Electronics and precision assembly shops lose parts to dust and to static charge at the same bench. They need an overhead HEPA fan filter unit with built-in ionizers. It hangs over a bench, a conveyor or a machine's load area, washes the work with clean air and neutralises charge of either sign.

The unit runs day and night. It is set and read from the floor. One person on a step does all the servicing, including the filter change. Opening it for that must shut off the high voltage and the fan. Fingers must not reach the fan or a live point. Surfaces are wiped with diluted isopropanol and must not shed particles. It is a middle-priced product: buyers compare it with a plain fan filter unit plus a separate ionizer.

| Target | Value |
|---|---|
| Yearly volume | 600 |
| Casing footprint (shared with neighbouring units) | 1175 × 575 mm, ±2; local fittings up to 15 mm proud |
| Height, outlet face to top | 420 mm at most |
| Suspension (existing) | four M8 rods on 926 × 482 mm |
| Mass | 55 kg at most |
| Suspension strength | holds four times the unit's weight without letting go |
| Mean air speed at outlet | 0.45 m/s ±20%, until the filter's resistance has doubled |
| Filtration | 99.99% at 0.3 µm |
| Reach below the outlet face | 550 mm at most |
| Supply | 230 V, 50/60 Hz, by a C13 lead; 200 W at most |
| Hand force to open and close the unit | 50 N at most |
| Free space behind, for the filter change | 120 mm; anything hanging below may be taken off first |
| Room | 0 to 40 °C, 15 to 75% humidity |

---

## What the air, the seal and the rods ask for

An outlet of 1005 × 450 mm fits the footprint and leaves an electric bay at one end. At 0.45 m/s it passes 0.452 m² × 0.45 = 0.20 m³/s, or 730 m³/h. I allow 180 Pa for the air path with a new filter. The filter takes 110 Pa of that, so a filter at twice its resistance brings the path to 290 Pa.

The filter must seal all round. A foam gasket 10 mm wide with 0.030 m² of face, at 30 kPa, pushes back with about 0.9 kN. This is the largest lasting load in the casing, and it shapes the bottom half.

## Four choices that fix the layout

| Question | Taken | Weighed against it | Why the other loses |
|---|---|---|---|
| How the filter comes out | the bottom is a hinged tray that carries it | a drawer through the front | a drawer needs a second mechanism to lift the filter against 0.9 kN; the tray does it by closing |
| Where ions start | needles on four hanging probes | needles at the outlet | from there ions need 479/450 = 1.1 s more to reach the work, and opposite signs recombine on the way |
| What holds the tray | two gas springs | hinges and a stay | about 16 kg at 0.29 m is 45 Nm, or 78 N at the front edge; the limit is 50 N |
| Fan | one 355 mm wheel | two of 250 mm | the same tip speed needs 1900 rpm, two motors and two mounts |

## Stacking everything under 420 mm

From the outlet face up:

- the filter's top is at 93 mm and its seat at 100
- the fan deck is at 158 mm
- the wheel stands between 206 and 306 mm
- the roof is at 330 mm and the pre-filter's retainers end at 374.5

An external-rotor EC motor reaches 44 mm up into the wheel, which saves that much height. The wheel lifts out through a 365 mm opening in the roof, under a screwed guard.

At 1350 rpm the tips run at π × 0.355 × 22.5 = 25 m/s. I estimate 240 Pa at 730 m³/h there. The inlet ring dips 5.5 mm into the shroud with 2.5 mm of running gap at the lip.

One wheel blows unevenly into a long plenum. A slotted spreader on each side of the deck breaks up the jets and keeps fingers off the wheel when the filter is out. The filter's own resistance does the rest.

## Closing the tray against 0.9 kN

The gasket is 11 mm high, and the rigid gap is 6.8 mm. I expect tray, hinges and latches to give 0.8 mm at the middle, so the squeeze runs from 38% at stiff places to 31%. The tray's rim stops 0.6 mm short of the shell, so the latches pull on foam and not on a metal stop.

Air pressure adds 220 Pa × 0.46 m² = 0.1 kN. Three hinges take half the total. Each of the two toggle latches sees about 250 N and is rated at 500 N.

The filter bears on the tray's floor 54 mm inside the long wall. A floor of 1 mm sheet alone would sag more than 1 mm there, about a third of the squeeze. A 2 mm angle rail, 70 mm high, therefore runs along each long side of the filter and carries the load to the tray's end walls. The rails also back the probe sockets.

## A tray that floats

Each gas spring pushes with 200 N at 115 mm from the hinge line: 2 × 200 × 0.115 = 46 Nm against 45. They pass dead centre just before 65°, where the arms land on rubber buffers, so the tray stays open. The open tray's filter rests against the front rail.

## Ions without a reachable high voltage

Each probe has its own 7 kV module next to its needle, so only 12 V and signals run down the tube. Like signs stand diagonally. A 100 MΩ limiter holds touch current to 7 kV / 100 MΩ = 70 µA. The point lies 6.7 mm inside a clear guard.

The board sets each probe's output and monitors its current. A reed switch tells the board when the tray opens; the board then cuts all four feeds and stops the fan. An infrared receiver, for a remote control still to be chosen, and a display strip under the bay serve the user on the floor.

## Materials and processes at 600 a year

Sheet work needs no dedicated tool at this volume. Bare 304 stands wiping and has no paint to shed.

| Pieces | Material | Process | What it asks of the shape |
|---|---|---|---|
| Shell, tray, end panels, bulkhead, end wall, cable bridge, intake box, retainers | 304, 1 mm | laser, press brake | inside radius of one thickness, corner reliefs; the tray's corners are TIG-welded |
| Seal frame, guard, guides, hanger beams, nut plates | 304, 1.5 mm | laser, brake | as above |
| Fan deck, rails | 304, 2 mm | laser, brake | as above |
| Brackets, arms, lugs | 304, 3 mm | laser, brake | long enough flanges |
| Back plate, blades, spreaders, supply plate | aluminium 5052-H32 | laser, roll or brake | tabs that locate the blades |
| Shroud, inlet ring | aluminium 5052-H32 | spinning, drilling | round forms, generous radii |
| Outlet screen | aluminium 5052-H32 | punching, powder coat | staggered holes, bare earthing ear |
| Probe bodies, caps; needle guards | ABS V0; PC | injection moulding | draft, even walls |
| Coupling sleeves, collars, needle holders | aluminium 6061-T6, ABS V0, brass | turning | standard bar |
| Drop tubes; filter cushions | PC; EPDM | sawn stock | constant section |
| Hatch seals | foam | die cutting | flat strips |
| Display films; control board | PC; FR4 | laser cutting; board assembly | flat outlines, parts clear of the screws |

Bought: motor, H14 filter with gasket, pre-filter, gas springs, latches, hinges, 12 V supply, C14 inlet with switch and fuse, pressure sensor, reed switch, high-voltage modules, needles, probe sockets and plugs, terminal block, buffers, balance clips, grommets, tie mounts and fasteners.

## Order of assembly

1. Press nuts into the shell. Weld in hanger beams, nut plates, bulkhead and end wall. Rivet in the deck, then weld in the cable bridge and seal frame. Clean and caulk.
2. Screw on the brackets. Balance the wheel on its motor, lower both through the roof and close the guard.
3. Fit and wire the bay. Plug in the motor through the filter window, then screw in the spreaders.
4. Weld rails, guides and arms into the tray. Fit sockets, board, cushions and screen, then lay in the filter.
5. Hinge the tray, fit and shut the latches, add the gas springs and close the ends.
6. Slide in the pre-filter, plug in the probes, then test earthing, leaks, flow and ion balance.

## Check against the brief

| Target | Verdict |
|---|---|
| Footprint | met: 1175 × 575; latches stand 12 mm proud, hinges 8, end screws 3.3 |
| Height | met: 374.5 mm |
| M8 rods | met: 9 mm holes on 926 × 482 |
| Mass | met by estimate: 48 kg |
| Four times the weight | to be tested. At its own weight a bracket sees 59 N × 58 mm / 22.5 mm³ = 152 MPa beside the rod hole. At four times that it will bend; a pull test must show that it holds |
| Air speed | to be tested. At the motor's 1500 rpm, 240 Pa grows to 296, just above the 290 needed. The fan's curve must be settled before release; if it falls short, a faster motor must be chosen |
| Filtration | met by the filter: H14 stops 99.995% at the worst particle size, against 99.99%; the seal to be leak tested |
| Reach below | met: 486 mm to the probes' tips |
| Supply | met on ratings: C14 inlet; 150 W motor and about 6 W for the rest |
| Hand force | to be tested. Estimates: 35 N at a latch, 20 N at the tray, 35 N with the filter out |
| Space behind | met: 93 mm with all four probes unplugged |
| Room | to be tested; 20 K shifts the gas springs' force by 7% |
| Yearly volume | not shown: the processes suit 600, but assembly hours and suppliers' capacity are still to be worked out |
| Running day and night | not shown: the life of motor bearings, needles and gasket must be got from their makers |
| One person on a step | to be tried, above all lifting the fan out through the roof |
| Set and read from the floor | read by the display strip; setting is open until the remote control is chosen |
| Middle price | open: parts, moulds and hours must be costed against a plain unit plus an ionizer |
| Finger safety; shut-off on opening; wiping; charge decay and balance | to be tested, with a test finger and a charged-plate monitor |

Weak spots that remain:

- With the probes on, the open tray reaches 524 mm behind the casing, so against a wall they must come off.
- The fan has almost no pressure in hand with a spent filter.
- The gas springs suit the loaded tray, so an empty one pushes upward.
- The plenum's open sheet corners depend on careful caulking.

design.py (build123d, millimetres) builds the pieces and their assembly, and ends with product, the parts list, where each made piece names the folder of its shop programs. Its other words: bodies: what moves as one, the first standing still; joins: how the copies of a body hold; joints: a tree, each at 0 in the pose drawn; after: joints that move first; holds_by: the pair that keeps a setting, or hand, or load; stops: copies that meet at the end of a range; loops: pins that close a linkage; order: each copy with the way it comes from, and how far; show: about six seconds of the product at work; stands: false if it is held, hung or bolted down; mounted: what a wall, door or bench holds; comes_out: pulls right out; slack: loose by nature, but captive; yearly: how many are made in a year; spec: the ratings, loads, sizes and flows of such a product; harnesses: wires and cables with their ends, holds and runs, cut to length. Part 1 of 3:

FILE: design.py
"""Overhead HEPA fan filter unit with four pendant ionizer probes."""
from math import asin, atan2, cos, degrees, hypot, radians, sin, sqrt

from build123d import *
from build123d.topology import SkipClean


# Casing. Heights count from the tray's underside; bends have one thickness inside.
LENGTH, WIDTH, HEIGHT, SEAM = 1175, 575, 330, 100
END, SIDE = LENGTH / 2, WIDTH / 2
THIN, MEDIUM, THICK, HEAVY = 1, 1.5, 2, 3
OUTLET_L, OUTLET_W, OUTLET_X = 1005, 450, 17.5
TRAY_LIP, END_LIP_L = 12, 320  # the end lips stop clear of the punch that bends the sides
SEAM_GAP = 0.6  # the latches draw against the gasket, not against a rigid rim
SIDE_FLANGE, TOP_FLANGE, WALL_FLANGE = 32, 50, 16
END_SCREW_Y, END_SCREW_LOW, END_SCREW_HIGH = 267, 131, 293
END_SCREWS = [(0, END_SCREW_HIGH)] + [(y, z) for y in (-END_SCREW_Y, END_SCREW_Y) for z in (END_SCREW_LOW, END_SCREW_HIGH)]
PLENUM_L = OUTLET_L + 20
BAY = OUTLET_X - PLENUM_L / 2 - THIN  # the bulkhead's face in the electric bay
BRACKET_X, BRACKET_Y, BRACKET_L, BRACKET_W, BRACKET_H = 463, 241, 90, 24, 35
BRACKET_PITCH, BEAM_LEG, BEAM_HOLE, NUT_PLATE = 116, 28, 15, (18, 60)
HANGER_HOLE = 9  # for an M8 rod

# Fasteners
CLEAR = {3: 3.4, 4: 4.5, 5: 5.5, 6: 6.6}
CLINCH = {3: (4.2, 6.3, 1.5), 4: (5.4, 7.9, 2), 5: (6.4, 8.7, 2), 6: (8.7, 11, 4)}  # shank, body, height
RIVET, SMALL_RIVET, RIVET_PLAY = 4, 3.2, 0.1
JIG_PLAY = 0.2  # where a rivet passes two sheets that are welded together

# Filter stack
FILTER_RIM, FILTER_H = 15, 86
FILTER_L, FILTER_W = OUTLET_L + 2 * FILTER_RIM, OUTLET_W + 2 * FILTER_RIM
CUSHION_T, SCREEN_T = 5, 1.2
SCREEN_EAR = 20  # earths the screen
FILTER_Z = THIN + CUSHION_T + SCREEN_T
GASKET_T, GASKET_W = 11, 10  # poured PU foam, 30 kPa, high enough for the latched tray's give; drawn at its free height
MESH_D, MESH_PITCH, MESH_ROW, MESH_HOLES, MESH_ROWS = 11.5, 13.5, 12.5, 32, 80
GUIDE_W, GUIDE_H, GUIDE_FOOT, GUIDE_Y = 30, 45, 18, 210
RAIL_Y, RAIL_H, RAIL_FOOT, RAIL_LOW, RAIL_STUB, RAIL_HOLE_Z = FILTER_W / 2 + 2.5, 70, 30, 30, 80, 17  # the filter tips in

# Fan: 730 m3/h (0.45 m/s) against 240 Pa at about 1350 rpm, 25 m/s at the tips; the air path takes 180 Pa new, 290 with a spent filter
DECK_RIVET_Z, DECK_RIVET_PITCH = 145, 85
DECK_Z, DECK_W, DECK_H = 158, 265, 26
BRIDGE_L, BRIDGE_W = (PLENUM_L - DECK_W) / 2, 64
SPREADER_Z, SPREADER_L, SPREADER_H, SPREADER_HOLE, SPREADER_PITCH = DECK_Z - DECK_H, 366, 25, 16, 330
SLOT_L, SLOT_W, SLOT_PITCH, SLOTS = 100, 8, (114, 16), (3, 24)
MOTOR_D, MOTOR_BASE, MOTOR_H, MOTOR_PCD, MOTOR_SOCKET = 140, 38, 92, 100, 8
ROTOR_D, ROTOR_SEAT, ROTOR_PCD, ROTOR_SCREWS = 102, 48, 118, 6
WHEEL_D, BLADES, BLADE_H = 355, 9, 78
BLADE_R, BLADE_CENTRE, BLADE_ARC, TAB_ARC = 260, 154, (21, 40), (28, 33)
PEG_ARC, PEG_HOLE, CLIP_W = (30, 31), 5.1, 10  # a peg on each blade centres the shroud
WHEEL_Z = DECK_Z + ROTOR_SEAT
EYE_D, SHROUD_R, SHROUD_H = 221, 15, 19
THROAT_D, RING_D, RING_R, RING_H, RING_PCD, RING_STUDS = 212, 300, 20, 30, 280, 4
BELL_LIP, FAN_OPENING, HATCH = 0.5, 365, 426
SEAL_W, SEAL_T, HATCH_Z = 20, 1.5, HEIGHT + 1  # foam tape under the guard, squeezed by a third
PREFILTER, PREFILTER_H, INTAKE_H = 370, 15, 25
RETAINER_AT, RETAINER_L, RETAINER_PITCH, FLARE, FLARE_L = 202, 340, 200, 30, 11

# Latches, hinges and gas springs
LATCH_X, LATCH_Z, LATCH_W, LEVER_L = 567, 109, 22, 37
PIVOT_H, CRANK, CRANK_H, BAIL_REACH, BAIL_H, BAIL_WIRE = 7, 18, 5.5, 16, 5, 2.5
LATCH_HOLES, KEEPER_HOLE, KEEPER_PITCH = (-9, -25), 26.5, 17
LEVER_SWING, TRAY_SWING = 120, 65
HINGE_XS, HINGE_L, HINGE_W, KNUCKLE, HINGE_HOLE, HINGE_PITCH = (-565, 0, 565), 40, 44, 8, 14, 22  # in line with the gas springs
HINGE_Y = SIDE + KNUCKLE / 2
# Two gas springs of 200 N give 46 Nm against the loaded tray's 45: it floats under 20 N of hand force (35 without
# the filter), and they pass dead centre just before the buffers, so that it stays open.
STRUT_L, STRUT_STROKE, STRUT_SHUT, STRUT_ROD, STRUT_TUBE, STRUT_BODY = 285, 100, 282, 8, 18, 142
BALL_D, BALL_RISE, BALL_CUP, BALL_END, BALL_THREAD = 10, 11, 16, 20, 12.5
ARM_X, ARM_YS, ARM_PAD_Z, ARM_STEP_Z, ARM_BALL, ARM_NOSE = 551, (130, 272), 36, 75, (114, 18), (150, 26)
LUG_Z, LUG_L, LUG_FOOT, BUFFER_AT, BUFFER_D, BUFFER_H = 160, 110, 28, 138, 16, 5
REED_AT, REED_SIZE = (-568, 157), (10, 9)

# Display strip; places on it run along and across it from its middle
DISPLAY_X, DISPLAY_L, DISPLAY_W, FILM_T = -537, 408, 36, 0.5
READOUTS, READOUT_L, READOUT_W = [(-138, 0), (-40, 7), (5, 7), (50, 7)], 24, 15
BAR_X, BAR_L, BAR_W, BARS = 152, 52, 12, 8  # shows the airflow
LAMPS, LAMP_D = [(30 * k - 70, -8) for k in range(5)], 7
RECEIVER = (95, 0)
VENT_X, VENT_PITCH, VENTS = -490, 8, 8
BOARD_L, BOARD_W, BOARD_T, STANDOFF_H = 360, 48, 1.6, 8
BOARD_HOLES = [(-173, -12), (-173, 12), (-90, 0), (28, 14), (86, -14), (173, 14)]

# Electric bay; places on the bulkhead are y and z
INLET_AT, INLET_CUT = (-550, 175), (27.5, 47.5)  # IEC 60320 C14, in the roof
SUPPLY_AT, SUPPLY_SIZE, SUPPLY_HOLES, TERMINAL_PITCH = (-70, 240), (78, 51, 28), 55, 7.62
PLATE_SIZE, PLATE_HOLES = (78, 76), (60, 64)
BLOCK_AT, BLOCK_L, SENSOR_AT, SENSOR_L, EAR_PITCH = (150, 250), 40, (-120, 175), 30, 42
EARTH_STUDS = [(215, 185), (150, 200), (120, 200), (85, 160)]
LEAD_Y, LEAD_Z, LEAD_TIE_X, LEAD_TIE_PITCH = 18, 166, -385, 105
TRUNK_X, TRUNK_Y, LOOP_Y, LOOP_FOOT, DUCT_X, DUCT_Z, DUCT_PITCH = -526, 170, 220, (-572, 195), -445, 40, 120
MOUNT, TIE_H, BOND_H = 19, 7, 30

# Probes; depths count down from the tray
PROBE_XS, PROBE_Y = (-165, 215), 258
SOCKET_THREAD, SOCKET_FLATS, SOCKET_SEAT = 16, 15, THIN + THICK  # GX16 socket, M16 x 1 with two flats, through tray and rail
SOCKET_END, PLUG_END, CUPS = 11.5 - SOCKET_SEAT, 14 - SOCKET_SEAT, SOCKET_SEAT + 12
SLEEVE_D, SLEEVE_TOP, SLEEVE_END, SLEEVE_THREAD = 20, 2.5, 31, 6.5
TUBE_D, TUBE_WALL, TUBE_END = 12, 1.5, 310
COLLAR_D, COLLAR_L, COLLAR_END = 19, 30, 322
BODY_X, BODY_Y, BODY_R, BODY_WALL, BODY_TOP, BODY_END = 20, 32, 2.5, 1.5, 348, 464
FOOT_T, MODULE_SIZE, MODULE_H, GLUE_GAP = 2, (14.5, 26.5), 75, 0.2
GUARD_TOP_D, GUARD_D, GUARD_H, GUARD_WALL = 11.5, 14.5, 22, 1.3
HOLDER_AF, HOLDER_H, HOLDER_STUD = 5, 7, 9
NOSE_D, NOSE_L, NOSE_BORE = 2.2, 3, 1.05  # thin enough to crimp onto the needle
NEEDLE_D, NEEDLE_L, NEEDLE_IN, NEEDLE_POINT = 1, 9, 5, 3  # the point lies 6.7 inside its guard, beyond a fingertip
DRAFT = 1

HUNG = BODY_END + GUARD_H  # the tray's underside above the probes' tips
CASE = Pos(0, 0, HUNG)
ON = (Align.CENTER, Align.CENTER, Align.MIN)
UNDER = (Align.CENTER, Align.CENTER, Align.MAX)
BOTH = (-1, 1)


# ---------------------------------------------------------------- shared features

def flange(corner, out, up, length, height, t, wing=0):
    """A square bend and its leg, about the middle of the outer corner line; wings close a box's corner."""
    plane = Plane(corner, x_dir=out, z_dir=Vector(out).cross(Vector(up)))
    with BuildPart() as bent:
        with BuildSketch(plane), Locations((-2 * t, 2 * t)):
            Circle(2 * t)
            Circle(t, mode=Mode.SUBTRACT)
            Rectangle(2 * t, 2 * t, align=(Align.MIN, Align.MAX), mode=Mode.INTERSECT)
        extrude(amount=length / 2, both=True)
        with BuildSketch(plane), Locations((-t, 2 * t)):
            Rectangle(t, height - 2 * t, align=Align.MIN)
        extrude(amount=length / 2 + wing, both=True)
    return bent.part


def punches(places, d):
    """What a hole takes out of the sheet at each fastener's place."""
    with BuildPart() as tools, Locations(*places):
        Cylinder(d / 2, 10)
    return tools.part


def socket_holes(play):
    """Their flats keep the probe sockets from turning."""
    with BuildPart() as tool:
        Cylinder((SOCKET_THREAD + play) / 2, 10)
        Box(2 * SOCKET_THREAD, SOCKET_FLATS + play, 10, mode=Mode.INTERSECT)
    return [p * tool.part for p in PROBES]


def frame(length, width, rim, height):
    with BuildPart() as ring:
        with BuildSketch():
            Rectangle(length, width)
            Rectangle(length - 2 * rim, width - 2 * rim, mode=Mode.SUBTRACT)
        extrude(amount=height)
    return ring.part


def bell(throat, outside, radius, height):
    """A spun bell mouth: a flat rim on z = 0 that curves up into a neck, whose bottom is cut out."""
    r, t = throat / 2, MEDIUM
    with BuildPart() as spun:
        with BuildSketch(Plane.XZ):
            with BuildLine():
                air = FilletPolyline((outside / 2, 0), (r, 0), (r, height), (r / 2, height), radius=(radius, 2 * t))
                back = FilletPolyline((outside / 2, t), (r + t, t), (r + t, height + t), (r / 2, height + t), radius=(radius - t, 3 * t))
                Line(air @ 0, back @ 0)
                Line(air @ 1, back @ 1)
            make_face()
        revolve(axis=Axis.Z)
        Hole(r - BELL_LIP)
    return spun.part


def angle(width, foot, height, hole_h=0, hole_d=0):
    """An angle with its back on x = 0 and its foot toward -x."""
    with BuildPart() as piece:
        with Locations((-foot, 0, 0)):
            Box(foot - 2 * MEDIUM, width, MEDIUM, align=(Align.MIN, Align.CENTER, Align.MIN))
        add(flange((0, 0, 0), (1, 0, 0), (0, 0, 1), width, height, MEDIUM))
        fillet(piece.edges().filter_by(Axis.X).group_by(Axis.Z)[-1], 4)
        if hole_d:
            add(punches([Pos(0, 0, hole_h) * Rot(0, 90, 0)], hole_d), mode=Mode.SUBTRACT)
    return piece.part


# ---------------------------------------------------------------- places, in the casing's frame

def facing(point, normal, x_dir=None):
    return Plane(point, x_dir=x_dir, z_dir=normal).location


def ring_of(pcd, count):
    return [Rot(0, 0, 45 + 360 * k / count) * Pos(pcd / 2, 0) for k in range(count)]


def behind(places, depth):
    """The far side of the sheets that these fasteners pass."""
    return [p * Pos(0, 0, -depth) * FLIP for p in places]


def on_bulkhead(y, z):
    return facing((BAY, y, z), (-1, 0, 0), (0, 1, 0))


def swung(ahead, above):
    """y and z of the shut tray's point that lies so far from the hinge when the tray is open."""
    c, s = cos(radians(TRAY_SWING)), sin(radians(TRAY_SWING))
    return HINGE_Y - ahead * c + above * s, SEAM + ahead * s + above * c


FLIP = Rot(180, 0, 0)
PANELS = [facing((s * (END - THIN), 0, 0), (s, 0, 0), (0, s, 0)) for s in BOTH]
PANEL_SCREWS = [p * Pos(y, z, THIN) for p in PANELS for y, z in END_SCREWS]
BOND_SCREWS = [p * Pos(0, END_SCREW_LOW, THIN) for p in PANELS]
BRACKETS = [Pos(i * BRACKET_X, j * BRACKET_Y, HEIGHT) for j in BOTH for i in BOTH]
INNER_SCREWS, OUTER_SCREWS = ([Pos(0, 0, HEIGHT + HEAVY) * p for p in GridLocations(2 * BRACKET_X + s * BRACKET_PITCH, 2 * BRACKET_Y, 2, 2)]
                              for s in BOTH)
BEAMS = [facing((s * (BRACKET_X - BRACKET_PITCH / 2 + BEAM_HOLE), 0, HEIGHT - THIN), (0, 0, -1), (s, 0, 0)) for s in BOTH]
HATCH_SIDES = [Rot(0, 0, 90 * k) * Pos(RETAINER_AT, 0, HATCH_Z + MEDIUM) for k in range(4)]  # the last, in front, has no retainer
HATCH_HOLES = [p * Pos(0, s * RETAINER_PITCH / 2) for p in HATCH_SIDES for s in BOTH]
RING_FIXINGS = [Pos(0, 0, HATCH_Z + MEDIUM) * p * FLIP for p in ring_of(RING_PCD, RING_STUDS)]
DECK_RIVETS = [facing((k * DECK_RIVET_PITCH, s * SIDE, DECK_RIVET_Z), (0, s, 0)) for s in BOTH for k in (-1, 0, 1)]
SPREADERS = [Pos(OUTLET_X + s * (OUTLET_L + DECK_W) / 4, 0, SPREADER_Z) for s in BOTH]
SPREADER_HOLES = [facing((i * SPREADER_PITCH / 2, j * (OUTLET_W / 2 - MEDIUM), -SPREADER_HOLE), (0, -j, 0)) for j in BOTH for i in BOTH]
SPREADER_SCREWS = [p * hole for hole in SPREADER_HOLES for p in SPREADERS]
MOTOR_SCREWS = [Pos(0, 0, DECK_Z - THICK) * p * FLIP for p in ring_of(MOTOR_PCD, 4)]
PEGS = [p * Pos(-BLADE_CENTRE, 0) * Rot(0, 0, sum(PEG_ARC) / 2) * Pos(BLADE_R + THICK / 2, 0) for p in PolarLocations(0, BLADES)]
CLIPS = [Rot(0, 0, 360 * k / BLADES) * Pos(0, 0, WHEEL_Z + THICK + z) for k, z in ((1, 6), (5, BLADE_H - CLIP_W - 6))]
WHEEL_SCREWS = [Pos(0, 0, WHEEL_Z + THICK) * p for p in ring_of(ROTOR_PCD, ROTOR_SCREWS)]
LATCHES = [facing((s * LATCH_X, -SIDE, LATCH_Z), (0, -1, 0), (0, 0, -1)) for s in BOTH]
LATCH_RIVETS = [p * Pos(x, 0, THIN) for p in LATCHES for x in LATCH_HOLES]
KEEPER_RIVETS = [p * Pos(KEEPER_HOLE, s * KEEPER_PITCH / 2, THICK) for p in LATCHES for s in BOTH]
HINGES = [facing((x, SIDE, SEAM), (0, 1, 0), (0, 0, -1)) for x in HINGE_XS]
UPPER_RIVETS, LOWER_RIVETS = ([p * Pos(leaf * HINGE_HOLE, s * HINGE_PITCH / 2, THICK) for p in HINGES for s in BOTH] for leaf in BOTH)
BALL_Y, BALL_Z = swung(*ARM_BALL)
LUG_Y = BALL_Y - sqrt(STRUT_SHUT ** 2 - (BALL_Z - LUG_Z) ** 2)
LUGS = [facing((s * ARM_X, LUG_Y, SEAM + MEDIUM), (0, 0, 1), (s, 0, 0)) for s in BOTH]
STRUTS = [facing((s * (ARM_X + HEAVY), BALL_Y, BALL_Z), (s, 0, 0), (0, LUG_Y - BALL_Y, LUG_Z - BALL_Z)) for s in BOTH]  # rod down
RODS = [p * Pos(STRUT_SHUT - STRUT_L, 0) for p in STRUTS]
BALL_STUDS = [p * Pos(x, 0) for x in (0, STRUT_SHUT) for p in STRUTS]
BUFFERS = [Pos(s * (ARM_X + HEAVY + 1), HINGE_Y - BUFFER_AT, SEAM + MEDIUM) * FLIP for s in BOTH]
REED, MAGNET = Pos(*REED_AT, ARM_STEP_Z), Pos(*REED_AT, SEAM) * FLIP
REED_SCREWS, MAGNET_SCREWS = ([p * Pos(0, s * EAR_PITCH / 2, THICK) for s in BOTH] for p in (REED, MAGNET))
CUSHIONS = [Pos(OUTLET_X, s * (FILTER_W - FILTER_RIM) / 2, THIN) for s in BOTH]
END_CUSHIONS = [Pos(OUTLET_X + s * (FILTER_L - FILTER_RIM) / 2, 0, THIN) * Rot(0, 0, 90) for s in BOTH]
SCREEN_EARTH = Pos(OUTLET_X + (FILTER_L + SCREEN_EAR) / 2, 0)
GUIDES = [facing((OUTLET_X + i * (FILTER_L / 2 + 1), -j * GUIDE_Y, THIN), (0, 0, 1), (-i, 0, 0)) for i in BOTH for j in BOTH]
DISPLAY = facing((DISPLAY_X, 0, 0), (0, 0, -1), (0, 1, 0))
VENT = facing((VENT_X, SIDE, SEAM / 2), (0, 1, 0), (0, 0, 1))
STANDOFFS = [DISPLAY * Pos(*p) * FLIP for p in BOARD_HOLES]
PROBES = [Pos(x, s * PROBE_Y) for s in BOTH for x in PROBE_XS]
INLET = Pos(*INLET_AT, HEIGHT)
PLATE, BLOCK, SENSOR = on_bulkhead(*SUPPLY_AT) * Pos(0, 0, STANDOFF_H - THIN), on_bulkhead(*BLOCK_AT), on_bulkhead(*SENSOR_AT)
PLATE_FIXINGS = [PLATE * p for p in GridLocations(*PLATE_HOLES, 2, 2)]
SUPPLY = PLATE * Pos(0, 0, THICK)
SUPPLY_SCREWS = behind([SUPPLY * Pos(s * SUPPLY_HOLES / 2, 0) for s in BOTH], THICK)
EAR_SCREWS = [p * Pos(0, s * EAR_PITCH / 2, THICK) for p in (BLOCK, SENSOR) for s in BOTH]
EARTHS = [on_bulkhead(*p) * Pos(0, 0, -THIN) for p in EARTH_STUDS]
TRAY_EARTH = GUIDES[0] * facing((0, 0, BOND_H), (-1, 0, 0))
GROMMETS = [on_bulkhead(s * LEAD_Y, LEAD_Z) for s in BOTH]
TRUNK_GROMMET = Pos(TRUNK_X, TRUNK_Y, SEAM + MEDIUM)
RAIL_GROMMETS = [facing((DISPLAY_X + 5, s * RAIL_Y, RAIL_HOLE_Z), (0, -s, 0)) for s in BOTH]
ACROSS = Rot(0, 0, 90)
TIES = {  # a bundle runs along its mount's x
    "bay 1": Pos(TRUNK_X, 45, SEAM + MEDIUM) * ACROSS, "bay 2": Pos(TRUNK_X, 115, SEAM + MEDIUM) * ACROSS,
    "mains": on_bulkhead(65, 250), "riser": on_bulkhead(-2, 135) * ACROSS,
    "loop top": Pos(TRUNK_X, LOOP_Y, SEAM) * FLIP * ACROSS, "loop foot": Pos(*LOOP_FOOT, THIN) * ACROSS}
for s, lead, rim in ((-1, "speed", "front"), (1, "power", "rear")):
    TIES |= {f"{lead} {k}": Pos(LEAD_TIE_X + k * LEAD_TIE_PITCH, s * LEAD_Y, DECK_Z) for k in range(3)}
    TIES |= {f"{rim} corner": Pos(DISPLAY_X + 5, s * GUIDE_Y, THIN) * ACROSS}
    TIES |= {f"{rim} {k}": facing((DUCT_X + k * DUCT_PITCH, s * (SIDE - THIN), DUCT_Z), (0, -s, 0), (1, 0, 0)) for k in range(6)}


# ---------------------------------------------------------------- casing

def make_shell():
    end = END - THIN
    with BuildPart() as shell:
        with Locations((0, 0, HEIGHT)):
            Box(2 * end - 4 * THIN, WIDTH - 4 * THIN, THIN, align=UNDER)
            Hole(FAN_OPENING / 2)
        for s in BOTH:
            add(flange((0, s * SIDE, HEIGHT), (0, s, 0), (0, 0, -1), 2 * end - 4 * THIN, HEIGHT - SEAM, THIN))
            add(flange((s * end, 0, HEIGHT), (s, 0, 0), (0, 0, -1), WIDTH - 2 * SIDE_FLANGE - 2, TOP_FLANGE, THIN))
            for e in BOTH:
                corner = (e * end, s * SIDE, (HEIGHT + SEAM - 3) / 2)
                add(flange(corner, (e, 0, 0), (0, -s, 0), HEIGHT - SEAM - 3, SIDE_FLANGE, THIN))
        add(punches(PANEL_SCREWS + HATCH_HOLES, CLINCH[4][0]), mode=Mode.SUBTRACT)
        add(punches(INNER_SCREWS + OUTER_SCREWS, CLEAR[6]), mode=Mode.SUBTRACT)
        add(punches(DECK_RIVETS + UPPER_RIVETS, RIVET + JIG_PLAY), mode=Mode.SUBTRACT)
        add(punches(LATCH_RIVETS, SMALL_RIVET + RIVET_PLAY), mode=Mode.SUBTRACT)
        with Locations(INLET):
            Box(*INLET_CUT, 4, mode=Mode.SUBTRACT)
    return shell.part


def make_end_panel():
    with BuildPart() as panel:
        with BuildSketch():
            with Locations((0, (HEIGHT + SEAM + 0.5) / 2)):
                RectangleRounded(WIDTH, HEIGHT - SEAM - 0.5, 2)
            with Locations(*END_SCREWS):
                Circle(CLEAR[4] / 2, mode=Mode.SUBTRACT)
            with Locations((0, END_SCREW_LOW)):
                Circle(CLEAR[6] / 2, mode=Mode.SUBTRACT)
        extrude(amount=THIN)
    return panel.part


def make_seal_frame():
    """The filter's seat and the bay's floor; the window's flanges bear on the fan deck against the gasket's push"""
    t, end, side, front = MEDIUM, END - THIN, SIDE - THIN, HINGE_Y - ARM_BALL[0]
    with BuildPart() as seat:
        with BuildSketch(Plane.XY.offset(SEAM)):
            Rectangle(2 * end - 4 * t, 2 * side - 4 * t)
            with Locations((OUTLET_X, 0)):
                Rectangle(OUTLET_L, OUTLET_W + 4 * t, mode=Mode.SUBTRACT)
            with Locations((0, (front + ARM_YS[1]) / 2)), GridLocations(2 * ARM_X + HEAVY, 0, 2, 1):  # the tray's arms swing through these
                SlotCenterToCenter(ARM_YS[1] - front, HEAVY + 4, rotation=90, mode=Mode.SUBTRACT)
        extrude(amount=t)
        for s in BOTH:
            add(flange((OUTLET_X, s * side, SEAM), (0, s, 0), (0, 0, 1), PLENUM_L - 1, 25, t))
            add(flange((OUTLET_X, s * OUTLET_W / 2, SEAM), (0, -s, 0), (0, 0, 1), OUTLET_L - 4, SPREADER_Z - SEAM, t))
            add(flange((s * end, 0, SEAM), (s, 0, 0), (0, 0, 1), WIDTH - 2 * SIDE_FLANGE - 2, 45, t))
            add(flange((s * HINGE_XS[-1], side, SEAM), (0, 1, 0), (0, 0, 1), HINGE_L - 4, 25, t))
        add(punches(BOND_SCREWS, CLINCH[6][0]), mode=Mode.SUBTRACT)
        add(punches(UPPER_RIVETS, RIVET + JIG_PLAY), mode=Mode.SUBTRACT)
        add(punches(SPREADER_SCREWS, CLINCH[4][0]), mode=Mode.SUBTRACT)
        add(punches(MAGNET_SCREWS, CLINCH[3][0]), mode=Mode.SUBTRACT)
        add(punches([TRUNK_GROMMET], 20), mode=Mode.SUBTRACT)
    return seat.part


def plenum_wall(s):
    """A pan that shuts one end of the plenum"""
    x, low, high, side = OUTLET_X + s * PLENUM_L / 2, SEAM + MEDIUM, HEIGHT - THIN, SIDE - THIN
    middle, wide, tall = (low + high) / 2, 2 * side - 4 * THIN, high - low - 4 * THIN
    with BuildPart() as wall:
        with Locations((x + s * THIN / 2, 0, middle)):
            Box(THIN, wide, tall)
        for k, z in zip(BOTH, (low, high)):
            add(flange((x, 0, z), (0, 0, k), (s, 0, 0), wide, WALL_FLANGE, THIN))
            add(flange((x, k * side, middle), (0, k, 0), (s, 0, 0), tall, WALL_FLANGE, THIN))
    return wall.part


def make_end_wall():
    return plenum_wall(1)


def make_bulkhead():
    with BuildPart() as bulkhead:
        add(plenum_wall(-1))
        for places, d in ((behind(PLATE_FIXINGS, STANDOFF_H) + EAR_SCREWS, CLINCH[3][0]), (EARTHS, 4), (GROMMETS, 8), ([SENSOR], 5.5)):
            add(punches(places, d), mode=Mode.SUBTRACT)
    return bulkhead.part


def make_bracket():
    half, tip = BRACKET_L / 2, (BRACKET_PITCH + BRACKET_W) / 2
    with BuildPart() as bracket:
        with Locations((0, 0, BRACKET_H)):
            Box(BRACKET_L - 4 * HEAVY, BRACKET_W, HEAVY, align=UNDER)
            Hole(HANGER_HOLE / 2)
        for s in BOTH:
            add(flange((s * half, 0, BRACKET_H), (s, 0, 0), (0, 0, -1), BRACKET_W, BRACKET_H - 2 * HEAVY, HEAVY))
            add(flange((s * (half - HEAVY), 0, 0), (0, 0, -1), (s, 0, 0), BRACKET_W, tip - half + HEAVY, HEAVY))
        ends = bracket.edges().filter_by(Axis.Z).group_by(Axis.X)
        fillet(ends[0] + ends[-1], 10)
        with GridLocations(BRACKET_PITCH, 0, 2, 1):
            Hole(CLEAR[6] / 2)
    return bracket.part


def make_hanger_beam():
    """Takes the pull of the brackets' inner screws out to the side walls"""
    with BuildPart() as beam:
        add(angle(WIDTH - 6 * THIN, BEAM_LEG, BEAM_LEG))
        with Locations((-BEAM_HOLE, 0)), GridLocations(0, 2 * BRACKET_Y, 1, 2):
            Hole(CLINCH[6][0] / 2)
    return beam.part


def make_nut_plate():
    """Backs a bracket's outer screw, as an M6 clinch nut needs 1.4 of sheet"""
    with BuildPart() as plate:
        with BuildSketch():
            RectangleRounded(*NUT_PLATE, 3)
        extrude(amount=MEDIUM)
        Hole(CLINCH[6][0] / 2)
    return plate.part


def make_tray():
    """Its four corners are TIG-welded and dressed; the beads are left out"""
    long, wide, top = LENGTH - 4 * THIN, WIDTH - 4 * THIN, SEAM - SEAM_GAP
    with BuildPart() as tray:
        with BuildSketch():
            Rectangle(long, wide)
            with Locations((OUTLET_X, 0)):
                RectangleRounded(OUTLET_L, OUTLET_W, 1, mode=Mode.SUBTRACT)
        extrude(amount=THIN)
        for s in BOTH:
            add(flange((0, s * SIDE, 0), (0, s, 0), (0, 0, 1), long, top - 2 * THIN, THIN, wing=THIN - 0.2))
            add(flange((0, s * SIDE, top), (0, 0, 1), (0, -s, 0), long + 2 * (THIN - 0.2), TRAY_LIP, THIN))
            add(flange((s * END, 0, 0), (s, 0, 0), (0, 0, 1), wide, top - 2 * THIN, THIN, wing=2 * THIN))
            add(flange((s * END, 0, top), (0, 0, 1), (-s, 0, 0), END_LIP_L, TRAY_LIP, THIN))
        with BuildSketch(Plane(DISPLAY)):
            with Locations(*READOUTS):
                RectangleRounded(READOUT_L, READOUT_W + 2, 1)  # the digits stand in these, close behind the film
            with Locations((BAR_X, 0)):
                RectangleRounded(BAR_L, BAR_W, 1)
            with Locations(*LAMPS, RECEIVER):
                Circle(LAMP_D / 2)
        extrude(amount=-THIN, mode=Mode.SUBTRACT)
        with BuildSketch(Plane(VENT)), GridLocations(0, VENT_PITCH, 1, VENTS):  # room air for the sensors, a way out for the buzzer
            SlotOverall(50, VENT_PITCH / 2)
        extrude(amount=-THIN, mode=Mode.SUBTRACT)
        add(socket_holes(0.2), mode=Mode.SUBTRACT)
        for places, d in ((STANDOFFS + [SCREEN_EARTH], CLINCH[3][0]),
                          (KEEPER_RIVETS, SMALL_RIVET + RIVET_PLAY), (LOWER_RIVETS, RIVET + RIVET_PLAY)):
            add(punches(places, d), mode=Mode.SUBTRACT)
    return tray.part


def make_filter_guide():
    return angle(GUIDE_W, GUIDE_FOOT, GUIDE_H, BOND_H, 4)


def make_filter_rail():
    """Carries the gasket's push to the tray's end walls and backs the probe sockets; low ends let the wires by"""
    t, end = THICK, END - THIN
    low, top = THIN + RAIL_LOW, THIN + RAIL_H
    with BuildPart() as rail:
        add(flange((0, RAIL_Y, THIN), (0, -1, 0), (0, 0, 1), 2 * end - 4 * t, RAIL_H, t))
        with Locations((0, RAIL_Y + 2 * t, THIN)):
            Box(2 * end - 4 * t, RAIL_FOOT - 2 * t, t, align=(Align.CENTER, Align.MIN, Align.MIN))
        with BuildSketch(Plane.XZ):
            Polygon((end, low), (end, top), (end - 2 * RAIL_STUB, top), (end - RAIL_STUB, low), align=None)
            mirror(about=Plane.YZ)
        extrude(amount=SIDE, both=True, mode=Mode.SUBTRACT)
        for s in BOTH:
            add(flange((s * end, RAIL_Y, THIN + (RAIL_LOW + 3 * t) / 2), (s, 0, 0), (0, 1, 0), RAIL_LOW - 3 * t, RAIL_FOOT, t))
        with PolarLocations(0, 2):  # one rail serves front and rear
            add(punches(RAIL_GROMMETS, 12), mode=Mode.SUBTRACT)
            add(socket_holes(0.6), mode=Mode.SUBTRACT)
    return rail.part


def make_strut_arm(s):
    """Welded to both walls of the tray's rear corner, it steps in and rises into the bay to its gas spring; its nose lands on the buffer"""
    t, (front, rear), edge = HEAVY, ARM_YS, MEDIUM + BUFFER_H
    middle, wall, root, clear = (front + rear) / 2, END - THIN, ARM_STEP_Z + t, SEAM - 5
    back, tab_x, tab_w = SIDE - THIN, s * (wall + ARM_X) / 2, wall - ARM_X - 4 * t
    with BuildPart() as arm:
        with BuildSketch(Plane.YZ.offset(s * (ARM_X + t / 2))) as outline:
            Polygon((front, root), (rear, root), (rear, BALL_Z + 5), swung(*ARM_NOSE), swung(ARM_NOSE[0], edge),
                    swung(ARM_BALL[0], edge), (HINGE_Y - ARM_BALL[0], clear), (front, clear), align=None)
            fillet(outline.vertices().sort_by(Axis.Y)[2:], 3)
            with Locations((BALL_Y, BALL_Z)):
                Circle(CLEAR[6] / 2, mode=Mode.SUBTRACT)
        extrude(amount=t / 2, both=True)
        add(flange((s * ARM_X, middle, ARM_STEP_Z - t), (0, 0, -1), (s, 0, 0), rear - front, wall - ARM_X - 2 * t, t))
        add(flange((s * wall, middle, ARM_STEP_Z), (s, 0, 0), (0, 0, -1), rear - front, ARM_STEP_Z - ARM_PAD_Z, t))
        with Locations((tab_x, rear, ARM_STEP_Z)):  # the tab on the rear wall lies in the gas spring's line
            Box(tab_w, back - 2 * t - rear, t, align=(Align.CENTER, Align.MIN, Align.MAX))
        add(flange((tab_x, back, ARM_STEP_Z), (0, 1, 0), (0, 0, -1), tab_w, ARM_STEP_Z - ARM_PAD_Z, t))
    return arm.part


def make_left_arm():
    with BuildPart() as arm:
        add(make_strut_arm(-1))
        add(punches(behind(REED_SCREWS, HEAVY), 3), mode=Mode.SUBTRACT)
    return arm.part


def make_strut_lug():
    """Stands on the bay's floor and takes the gas spring's rod"""
    t, high = HEAVY, LUG_Z - SEAM - MEDIUM
    with BuildPart() as lug:
        with BuildSketch(Plane.YZ) as outline:
            Polygon((-LUG_L / 2, 2 * t), (LUG_L / 2, 2 * t), (LUG_L / 2, 6 * t), (0, high + 17), (-LUG_L / 2, 6 * t), align=None)
            fillet(outline.vertices().sort_by(Axis.Y)[2:], 12)
            with Locations((0, high)):
                Circle(CLEAR[6] / 2, mode=Mode.SUBTRACT)
        extrude(amount=t)
        add(flange((0, 0, 0), (0, 0, -1), (1, 0, 0), LUG_L, LUG_FOOT, t))
    return lug.part


def make_supply_plate():
    """Lets the supply come out from the bay, and its screws enter no more than 2"""
    with BuildPart() as plate:
        with BuildSketch():
            RectangleRounded(*PLATE_SIZE, 4)
        extrude(amount=THICK)
        with Locations(*GridLocations(*PLATE_HOLES, 2, 2), *GridLocations(SUPPLY_HOLES, 0, 2, 1)):
            Hole(CLEAR[3] / 2)
    return plate.part


# ---------------------------------------------------------------- air path

def pan(length, width, side, end, t):
    """Its top lies on z = 0, and its four edges are folded down."""
    with BuildPart() as piece:
        Box(length - 4 * t, width - 4 * t, t, align=UNDER)
        for s in BOTH:
            add(flange((0, s * width / 2, 0), (0, s, 0), (0, 0, -1), length - 4 * t, side, t))
            add(flange((s * length / 2, 0, 0), (s, 0, 0), (0, 0, -1), width - 4 * t, end, t))
    return piece.part


def make_fan_deck():
    """With the fan on it, its lowest mode is 37 Hz, over the 25 Hz of top speed"""
    with BuildPart() as deck:
        add(Pos(OUTLET_X, 0, DECK_Z) * pan(DECK_W, WIDTH - 2 * THIN, DECK_H, DECK_H, THICK))
        add(punches(DECK_RIVETS, RIVET + JIG_PLAY), mode=Mode.SUBTRACT)
        add(punches(MOTOR_SCREWS, CLEAR[5]), mode=Mode.SUBTRACT)
    return deck.part


def make_cable_bridge():
    """Carries the motor's leads from the bulkhead to the deck, in reach through the filter's window"""
    return pan(BRIDGE_L, BRIDGE_W, 15, 20, THIN)


def make_air_spreader():
    """One each side of the deck evens the flow and keeps fingers from the fan; lowest mode 44 Hz; comes out by the window"""
    with BuildPart() as spreader:
        add(pan(SPREADER_L, OUTLET_W, SPREADER_H, 20, MEDIUM))
        with BuildSketch(), GridLocations(*SLOT_PITCH, *SLOTS):
            SlotOverall(SLOT_L, SLOT_W)
        extrude(amount=-MEDIUM, mode=Mode.SUBTRACT)
        add(punches(SPREADER_HOLES, CLEAR[4]), mode=Mode.SUBTRACT)
    return spreader.part


def blade_strip(arc, height, play=0):
    """A stretch of a blade's curve, about the wheel's axis."""
    with BuildPart() as strip:
        with BuildSketch(Plane.XZ), Locations((BLADE_R - play, 0)):
            Rectangle(THICK + 2 * play, height, align=Align.MIN)
        revolve(axis=Axis.Z, revolution_arc=arc[1] - arc[0] + 2 * degrees(play / BLADE_R))
    return Pos(-BLADE_CENTRE, 0) * Rot(0, 0, arc[0] - degrees(play / BLADE_R)) * strip.part


def make_blade():
    with BuildPart() as blade:
        with Locations((0, 0, THICK)):
            add(blade_strip(BLADE_ARC, BLADE_H))
        add(blade_strip(TAB_ARC, THICK))
        with Locations((0, 0, THICK + BLADE_H)):
            add(blade_strip(PEG_ARC, MEDIUM))
    return blade.part


def make_back_plate():
    with BuildPart() as plate:
        Cylinder(WHEEL_D / 2, THICK, align=ON)
        Hole(ROTOR_D / 2 + 0.1)
        add(punches(ring_of(ROTOR_PCD, ROTOR_SCREWS), CLEAR[4]), mode=Mode.SUBTRACT)
        with PolarLocations(0, BLADES):
            add(blade_strip(TAB_ARC, THICK, play=0.1), mode=Mode.SUBTRACT)
    return plate.part


def make_shroud():
    with BuildPart() as shroud:
        add(bell(EYE_D, WHEEL_D, SHROUD_R, SHROUD_H))
        add(punches(PEGS, PEG_HOLE), mode=Mode.SUBTRACT)
    return shroud.part


def make_inlet_ring():
    with BuildPart() as ring:
        add(bell(THROAT_D, RING_D, RING_R, RING_H))
        add(punches(ring_of(RING_PCD, RING_STUDS), CLEAR[4]), mode=Mode.SUBTRACT)
    return ring.part


def make_fan_guard():
    """Shuts the opening that the fan comes out by; slots of 8 keep fingers out and leave three quarters open"""
    with BuildPart() as guard:
        with BuildSketch(mode=Mode.PRIVATE) as slots:
            for r in range(120, 10, -10):
                Circle(r)
                Circle(r - 8, mode=Mode.SUBTRACT)
            with PolarLocations(0, 4, angular_range=180):
                Rectangle(RING_D, 4, mode=Mode.SUBTRACT)
        with BuildSketch(Plane.XY.offset(HATCH_Z)):
            RectangleRounded(HATCH, HATCH, 2)
            add(slots.sketch, mode=Mode.SUBTRACT)
        extrude(amount=MEDIUM)
        add(punches(HATCH_HOLES, CLEAR[4]), mode=Mode.SUBTRACT)
        add(punches(RING_FIXINGS, 4), mode=Mode.SUBTRACT)
    return guard.part


def make_hatch_seal():
    """Four butt against each other round the guard's rim"""
    with BuildPart() as seal:
        with Locations((0, SEAL_W / 2)):
            Box(SEAL_W, 2 * RETAINER_AT, SEAL_T, align=ON)
        with GridLocations(0, RETAINER_PITCH, 1, 2):
            Hole(CLEAR[5] / 2)
    return seal.part


def make_intake_box():
    """Stands the prefilter off the guard, so that its whole mat draws"""
    with BuildPart() as box:
        add(pan(PREFILTER, PREFILTER, INTAKE_H, INTAKE_H, THIN))
        with BuildSketch():
            RectangleRounded(PREFILTER - 2 * FILTER_RIM, PREFILTER - 2 * FILTER_RIM, 3)
        extrude(amount=-THIN, mode=Mode.SUBTRACT)
    return box.part


def make_retainer():
    """Its flared ends lead the prefilter in"""
    t, web, top = THIN, PREFILTER / 2 + 1 - RETAINER_AT, INTAKE_H + PREFILTER_H + 1 + THIN
    with BuildPart() as retainer:
        with BuildSketch(Plane.XZ.offset(-RETAINER_L / 2)), Locations((web, INTAKE_H - 5)):
            Rectangle(t, PREFILTER_H, align=Align.MIN)
        revolve(axis=Axis((web + 2 * t, RETAINER_L / 2, 0), (0, 0, -1)), revolution_arc=FLARE)
        extrude(retainer.faces().sort_by(Axis.Y)[-1], FLARE_L)
        mirror(about=Plane.XZ)
        with Locations((web + 2 * t, 0, 0)):
            Box(7 - web, RETAINER_L, t, align=(Align.MIN, Align.CENTER, Align.MIN))
        add(flange((web, 0, 0), (-1, 0, 0), (0, 0, 1), RETAINER_L, top - 2 * t, t))
        add(flange((web + t, 0, top), (0, 0, 1), (-1, 0, 0), RETAINER_L, 12, t))
        with GridLocations(0, RETAINER_PITCH, 1, 2):
            Hole(CLEAR[4] / 2)
    return retainer.part


def make_cushion(length):
    with BuildPart() as strip:
        Box(length, FILTER_RIM, CUSHION_T, align=ON)
    return strip.part


def make_screen():
    margin = (FILTER_L - MESH_ROWS * MESH_ROW) / 2
    with BuildPart() as two_rows:
        with BuildSketch():
            Rectangle(2 * MESH_ROW, FILTER_W)
            with Locations(*[(s * MESH_ROW / 2, s * MESH_PITCH / 4) for s in BOTH]), GridLocations(0, MESH_PITCH, 1, MESH_HOLES):
                Circle(MESH_D / 2, mode=Mode.SUBTRACT)
        extrude(amount=SCREEN_T)
    with SkipClean(), BuildPart() as screen:
        with GridLocations(FILTER_L - margin, 0, 2, 1):
            Box(margin, FILTER_W, SCREEN_T, align=ON)
        with Locations(((FILTER_L + SCREEN_EAR) / 2, 0)):
            Box(SCREEN_EAR, SCREEN_EAR, SCREEN_T, align=ON)
            Hole(CLEAR[3] / 2)
        with GridLocations(2 * MESH_ROW, 0, MESH_ROWS // 2, 1):
            add(two_rows.part, clean=False)
    return screen.part


def filter_panel(length, width, height, below, above):
    """A framed filter; the medium lies back from both faces."""
    with BuildPart() as panel:
        add(frame(length, width, FILTER_RIM, height))
        with Locations((0, 0, below)):
            Box(length - FILTER_RIM, width - FILTER_RIM, height - below - above, align=ON)
    return panel.part


def make_hepa_filter():
    return filter_panel(FILTER_L, FILTER_W, FILTER_H, 12, 8)


def make_filter_gasket():
    return frame(FILTER_L - 2, FILTER_W - 2, GASKET_W, GASKET_T)


def make_prefilter():
    return filter_panel(PREFILTER, PREFILTER, PREFILTER_H, 6, 1)


# ---------------------------------------------------------------- display

def make_diffuser():
    with BuildPart() as diffuser:
        with BuildSketch():
            RectangleRounded(DISPLAY_L - 1, DISPLAY_W - 1, 2)
        extrude(amount=FILM_T)
    return diffuser.part


def make_overlay():
    with BuildPart() as overlay:
        with BuildSketch():
            RectangleRounded(DISPLAY_L, DISPLAY_W, 2)
            with Locations(*READOUTS):
                RectangleRounded(READOUT_L, READOUT_W, 5, mode=Mode.SUBTRACT)
            with Locations((BAR_X, 0)):
                RectangleRounded(BAR_L, BAR_W, 0.5, mode=Mode.SUBTRACT)
            with Locations(*LAMPS, RECEIVER):
                Circle(LAMP_D / 2, mode=Mode.SUBTRACT)
        extrude(amount=FILM_T)
    return overlay.part


def make_control_board():
    with BuildPart() as board:
        Box(BOARD_L, BOARD_W, BOARD_T, align=ON)
        with Locations(*BOARD_HOLES):
            Hole(1.6)
    return board.part


# ---------------------------------------------------------------- probes

def make_coupling_sleeve():
    """Screws onto the socket and draws the plug's collar against it."""
    with BuildPart() as sleeve:
        Cylinder(SLEEVE_D / 2, SLEEVE_END - SLEEVE_TOP, align=UNDER)
        chamfer(sleeve.edges().sort_by(Axis.Z)[0], 1.5)
        CounterBoreHole(TUBE_D / 2 + 0.15, (SOCKET_THREAD - 1) / 2, PLUG_END - SLEEVE_TOP)
        Hole(SOCKET_THREAD / 2, SLEEVE_THREAD)
    return sleeve.part


def make_drop_tube():
    with BuildPart() as tube:
        Cylinder(TUBE_D / 2, TUBE_END - PLUG_END, align=ON)
        Hole(TUBE_D / 2 - TUBE_WALL)
    return tube.part


def make_collar():
    with BuildPart() as collar:
        Cylinder(COLLAR_D / 2, COLLAR_L, align=ON)
        chamfer(collar.edges().sort_by(Axis.Z)[-1], 0.5)
        Hole((TUBE_D + GLUE_GAP) / 2)
    return collar.part


def bottle(inset, start):
    """The cap's form: flat sides, a conical shoulder and a round neck."""
    top, neck = BODY_TOP - COLLAR_END - inset, COLLAR_D / 2 - inset
    with BuildPart() as form:
        with BuildSketch(Plane.XY.offset(start)):
            RectangleRounded(BODY_X - 2 * inset, BODY_Y - 2 * inset, BODY_R - inset / 2)
        extrude(amount=top - start, taper=DRAFT / 2)
        with BuildSketch(Plane.XZ):
            Polygon((0, start), (20, start), (20, 11 - inset), (neck, 19 - inset), (neck - 0.3, top), (0, top), align=None)
        revolve(axis=Axis.Z, mode=Mode.INTERSECT)
    return form.part


def make_cap():
    skirt, top, bore = 6, BODY_TOP - COLLAR_END, TUBE_D / 2 - TUBE_WALL
    with BuildPart() as cap:
        add(bottle(0, 0))
        with BuildSketch():
            RectangleRounded(BODY_X - 2 * (BODY_WALL + GLUE_GAP), BODY_Y - 2 * (BODY_WALL + GLUE_GAP), BODY_R - BODY_WALL)
        extrude(amount=-skirt, taper=DRAFT / 2)
        with BuildSketch(Plane.XY.offset(top)):
            Circle(TUBE_D / 2)
        extrude(amount=COLLAR_END - TUBE_END, taper=DRAFT / 2)
        add(bottle(2.8, -skirt), mode=Mode.SUBTRACT)
        with BuildSketch():
            Circle(bore)
        extrude(amount=BODY_TOP - TUBE_END, taper=DRAFT / 2, mode=Mode.SUBTRACT)
    return cap.part


def make_emitter_body():
    """A cup with its mouth on z = 0; its draft narrows it to a seat for the module."""
    deep = BODY_END - BODY_TOP
    with BuildPart() as body:
        with BuildSketch():
            RectangleRounded(BODY_X, BODY_Y, BODY_R)
        extrude(amount=deep, taper=DRAFT / 2)
        with BuildSketch():
            RectangleRounded(BODY_X - 2 * BODY_WALL, BODY_Y - 2 * BODY_WALL, BODY_WALL)
        extrude(amount=deep - FOOT_T, taper=DRAFT / 2, mode=Mode.SUBTRACT)
        Hole(CLEAR[3] / 2)
    return body.part


def make_needle_guard():
    with BuildPart() as guard:
        Cone(GUARD_D / 2, GUARD_TOP_D / 2, GUARD_H, align=UNDER)
        with Locations((0, 0, -GUARD_WALL)):
            Cone(GUARD_D / 2 - GUARD_WALL, GUARD_TOP_D / 2 - GUARD_WALL, GUARD_H - GUARD_WALL, align=UNDER, mode=Mode.SUBTRACT)
        fillet(guard.edges().filter_by(GeomType.CIRCLE).sort_by(Axis.Z)[-2], 0.6)
        Hole(CLEAR[3] / 2)
        with BuildSketch(Plane.XZ), Locations((0, -GUARD_H)):  # two notches let air sweep the point
            Trapezoid(5, 12, 85, align=(Align.CENTER, Align.MIN))
        extrude(amount=GUARD_D, both=True, mode=Mode.SUBTRACT)
    return guard.part


def make_needle_holder():
    with BuildPart() as holder:
        with BuildSketch():
            RegularPolygon(HOLDER_AF / 2, 6, major_radius=False)
        extrude(amount=-HOLDER_H)
        Cylinder(1.5, HOLDER_STUD, align=ON)
        chamfer(holder.edges().sort_by(Axis.Z)[-1], 0.4)
        with Locations((0, 0, -HOLDER_H - NOSE_L)):
            Cylinder(NOSE_D / 2, NOSE_L, align=ON)
            Cylinder(NOSE_BORE / 2, NEEDLE_IN, align=ON, mode=Mode.SUBTRACT)
    return holder.part


# ---------------------------------------------------------------- bought units

def make_needle():
    with BuildPart() as needle:
        Cone(0.05, NEEDLE_D / 2, NEEDLE_POINT, align=ON)
        with Locations((0, 0, NEEDLE_POINT)):
            Cylinder(NEEDLE_D / 2, NEEDLE_L - NEEDLE_POINT, align=ON)
    return needle.part


def make_hv_module():
    with BuildPart() as module:
        Box(*MODULE_SIZE, MODULE_H, align=ON)
        fillet(module.edges().filter_by(Axis.Z), 1)
        Cylinder(1.5, 7, align=ON, mode=Mode.SUBTRACT)
    return module.part


def make_probe_socket():
    with BuildPart() as socket:
        with Locations((0, 0, -SOCKET_END)):
            Cylinder(SOCKET_THREAD / 2, 19, align=ON)
            Box(SOCKET_THREAD + 1, SOCKET_FLATS, 19, align=ON, mode=Mode.INTERSECT)
            Cylinder(6.6, 10.5, align=ON, mode=Mode.SUBTRACT)
            with Locations((6.5, 0)):  # keyway
                Box(1.4, 2.2, 10.5, align=ON, mode=Mode.SUBTRACT)
        with Locations((0, 0, SOCKET_SEAT)):
            Cylinder(9.5, 2.5, align=ON)
            with PolarLocations(3.8, 4, 45):  # solder cups
                Cylinder(0.75, CUPS - SOCKET_SEAT, align=ON)
    return socket.part


def make_probe_plug():
    """A GX16 plug without its ring and back shell"""
    with BuildPart() as plug:
        with Locations((0, 0, -SOCKET_END)):
            Cylinder(6.45, 10, align=ON)
            with Locations((6.4, 0)):  # key
                Box(1.2, 2, 10, align=ON)
            Cylinder(7.3, PLUG_END - SOCKET_END, align=UNDER)
            Cylinder(TUBE_D / 2 - TUBE_WALL - GLUE_GAP / 2, 15, align=UNDER)
    return plug.part


def make_motor_stator():
    with BuildPart() as stator:
        Cylinder(MOTOR_D / 2, MOTOR_BASE, align=ON)
        chamfer(stator.edges().sort_by(Axis.Z)[-1], 4)
        Cylinder(45, MOTOR_H - 8, align=ON)
        with Locations((-MOTOR_D / 2, 0, LEAD_Z - DECK_Z)), GridLocations(0, 2 * LEAD_Y, 1, 2):  # sockets
            Box(2 * MOTOR_SOCKET, 17, 10)
        with Locations(*ring_of(MOTOR_PCD, 4)):
            Cylinder(2.5, 12, align=ON, mode=Mode.SUBTRACT)
    return stator.part


def make_motor_rotor():
    with BuildPart() as rotor:
        with Locations((0, 0, MOTOR_BASE + 2)):
            Cylinder(ROTOR_D / 2, MOTOR_H - MOTOR_BASE - 2, align=ON)
            fillet(rotor.edges().sort_by(Axis.Z)[-1], 8)
            Cylinder(ROTOR_PCD / 2 + 7, ROTOR_SEAT - MOTOR_BASE - 2, align=ON)
        Cylinder(45.05, MOTOR_H - 7.95, align=ON, mode=Mode.SUBTRACT)
        with Locations(*ring_of(ROTOR_PCD, ROTOR_SCREWS)):
            Hole(2)
    return rotor.part


def make_balance_clip():
    """On a blade's leading edge, where the spin presses it home"""
    nose = BLADE_ARC[0]
    with BuildPart() as clip:
        add(blade_strip((nose, nose + 2), CLIP_W, play=0.5))
        add(blade_strip((nose, nose + 3), CLIP_W), mode=Mode.SUBTRACT)
    return clip.part


def make_latch_base():
    with BuildPart() as base:
        with BuildSketch(Plane.XZ):
            Rectangle(7, PIVOT_H, align=(Align.CENTER, Align.MIN))
            with Locations((0, PIVOT_H)):
                Circle(3.5)
        extrude(amount=LATCH_W / 2 - THIN - 0.1, both=True)
        Box(7, LATCH_W - 4 * THIN - 0.2, 30, mode=Mode.SUBTRACT)
        with Locations((-13, 0)):
            Box(38, LATCH_W, THIN, align=ON)
        with Locations(*[(x, 0) for x in LATCH_HOLES]):
            Hole((SMALL_RIVET + RIVET_PLAY) / 2)
        with Locations((0, 0, PIVOT_H)):
            Cylinder(1.5, LATCH_W, rotation=(90, 0, 0))
    return base.part


def make_latch_lever():
    top = PIVOT_H + 5
    with BuildPart() as lever:
        with BuildSketch(Plane.XZ):
            Polygon((4, top), (-LEVER_L, top), (-LEVER_L, top - 2), (-30, THIN), (-24, THIN), (1, 3), (4, 6), align=None)
            with Locations((0, PIVOT_H)):
                Circle(1.55, mode=Mode.SUBTRACT)
            with Locations((-CRANK, CRANK_H)):
                Circle(BAIL_WIRE / 2 + 0.05, mode=Mode.SUBTRACT)
        extrude(amount=LATCH_W / 2, both=True)
        Box(3 * LEVER_L, LATCH_W - 2 * THIN, top - THIN, align=ON, mode=Mode.SUBTRACT)
    return lever.part


def make_latch_bail():
    y, tip = LATCH_W / 2 + 2.5, LATCH_W / 2 - 4
    with BuildPart() as bail:
        with BuildLine() as path:
            FilletPolyline((-CRANK, -tip, CRANK_H), (-CRANK, -y, CRANK_H), (BAIL_REACH, -y, BAIL_H),
                           (BAIL_REACH, y, BAIL_H), (-CRANK, y, CRANK_H), (-CRANK, tip, CRANK_H), radius=2.4)
        with BuildSketch(Plane((-CRANK, -tip, CRANK_H), z_dir=(0, 1, 0))):
            Circle(BAIL_WIRE / 2)
        sweep(path=path.line)
    return bail.part


def make_keeper():
    centre = BAIL_REACH + BAIL_H - THICK - BAIL_WIRE / 2
    with BuildPart() as keeper:
        with BuildSketch(Plane.XZ), Locations((centre, BAIL_H)):
            Circle(BAIL_H)
            Circle(BAIL_H - THICK, mode=Mode.SUBTRACT)
            Rectangle(BAIL_H, 3 * BAIL_H, align=(Align.MIN, Align.CENTER), mode=Mode.SUBTRACT)
        extrude(amount=8, both=True)
        with BuildSketch():
            with Locations((centre, 0)):
                RectangleRounded(14, 26, 3, align=(Align.MIN, Align.CENTER))
            with Locations((KEEPER_HOLE, 0)), GridLocations(0, KEEPER_PITCH, 1, 2):
                Circle((SMALL_RIVET + RIVET_PLAY) / 2, mode=Mode.SUBTRACT)
        extrude(amount=THICK)
    return keeper.part

def make_hinge_leaf(side):
    """side -1 has the outer knuckles and the pin, side 1 the middle knuckle."""
    pin = Pos(0, 0, KNUCKLE / 2) * Rot(90, 0, 0)
    with BuildPart() as leaf:
        with Locations((side * HINGE_W / 4, 0)):
            Box(HINGE_W / 2, HINGE_L, THICK, align=ON)
        with Locations(pin):
            Cylinder(KNUCKLE / 2, HINGE_L)
        with GridLocations(0, 2 * HINGE_L / 3, 1, 2 if side > 0 else 1):
            Box(KNUCKLE + 0.6, HINGE_L / 3 + 0.1, 20, mode=Mode.SUBTRACT)
        with Locations(pin):
            Cylinder(2.04 if side > 0 else 2, HINGE_L, mode=Mode.SUBTRACT if side > 0 else Mode.ADD)
        with Locations((side * HINGE_HOLE, 0)), GridLocations(0, HINGE_PITCH, 1, 2):
            Hole((RIVET + RIVET_PLAY) / 2)
    return leaf.part


def make_ball_stud(x=0):
    with BuildPart() as stud:
        with BuildSketch(), Locations((x, 0)):
            RegularPolygon(4, 6, major_radius=False)
        extrude(amount=0.35 * BALL_RISE)
        with Locations((x, 0)):
            Cylinder(2.7, BALL_RISE, align=ON)
            Cylinder(3, BALL_THREAD, align=UNDER)
        with Locations((x, 0, BALL_RISE)):
            Sphere(BALL_D / 2)
    return stud.part


def strut_half(d, length):
    """A ball socket over the origin, with its tube or rod along x."""
    with BuildPart() as half:
        with Locations((0, 0, BALL_RISE - 0.3 * BALL_D)):
            Cylinder(BALL_CUP / 2, BALL_D, align=ON)
        fillet(half.edges().sort_by(Axis.Z)[-1], 0.15 * BALL_D)
        with Locations(Plane.YZ.offset(BALL_END)), Locations((0, BALL_RISE)):
            Cylinder(d / 2, length, align=ON)
            Cylinder(BALL_D / 2, BALL_END - 0.4 * BALL_CUP, align=UNDER)
        with Locations((0, 0, BALL_RISE)):
            Sphere(BALL_D / 2 + 0.1, mode=Mode.SUBTRACT)
    return half.part


def make_strut_tube():
    with BuildPart() as tube:
        add(strut_half(STRUT_TUBE, STRUT_BODY))
        for x, radius in ((BALL_END, 0.2), (BALL_END + STRUT_BODY, 0.1)):
            fillet(tube.edges().filter_by_position(Axis.X, x - 0.1, x + 0.1).sort_by(SortBy.LENGTH)[-1], radius * STRUT_TUBE)
        with Locations(Plane.YZ.offset(BALL_END + STRUT_BODY)), Locations((0, BALL_RISE)):
            Hole(STRUT_ROD / 2 + 0.1, STRUT_BODY - 6)
    return tube.part
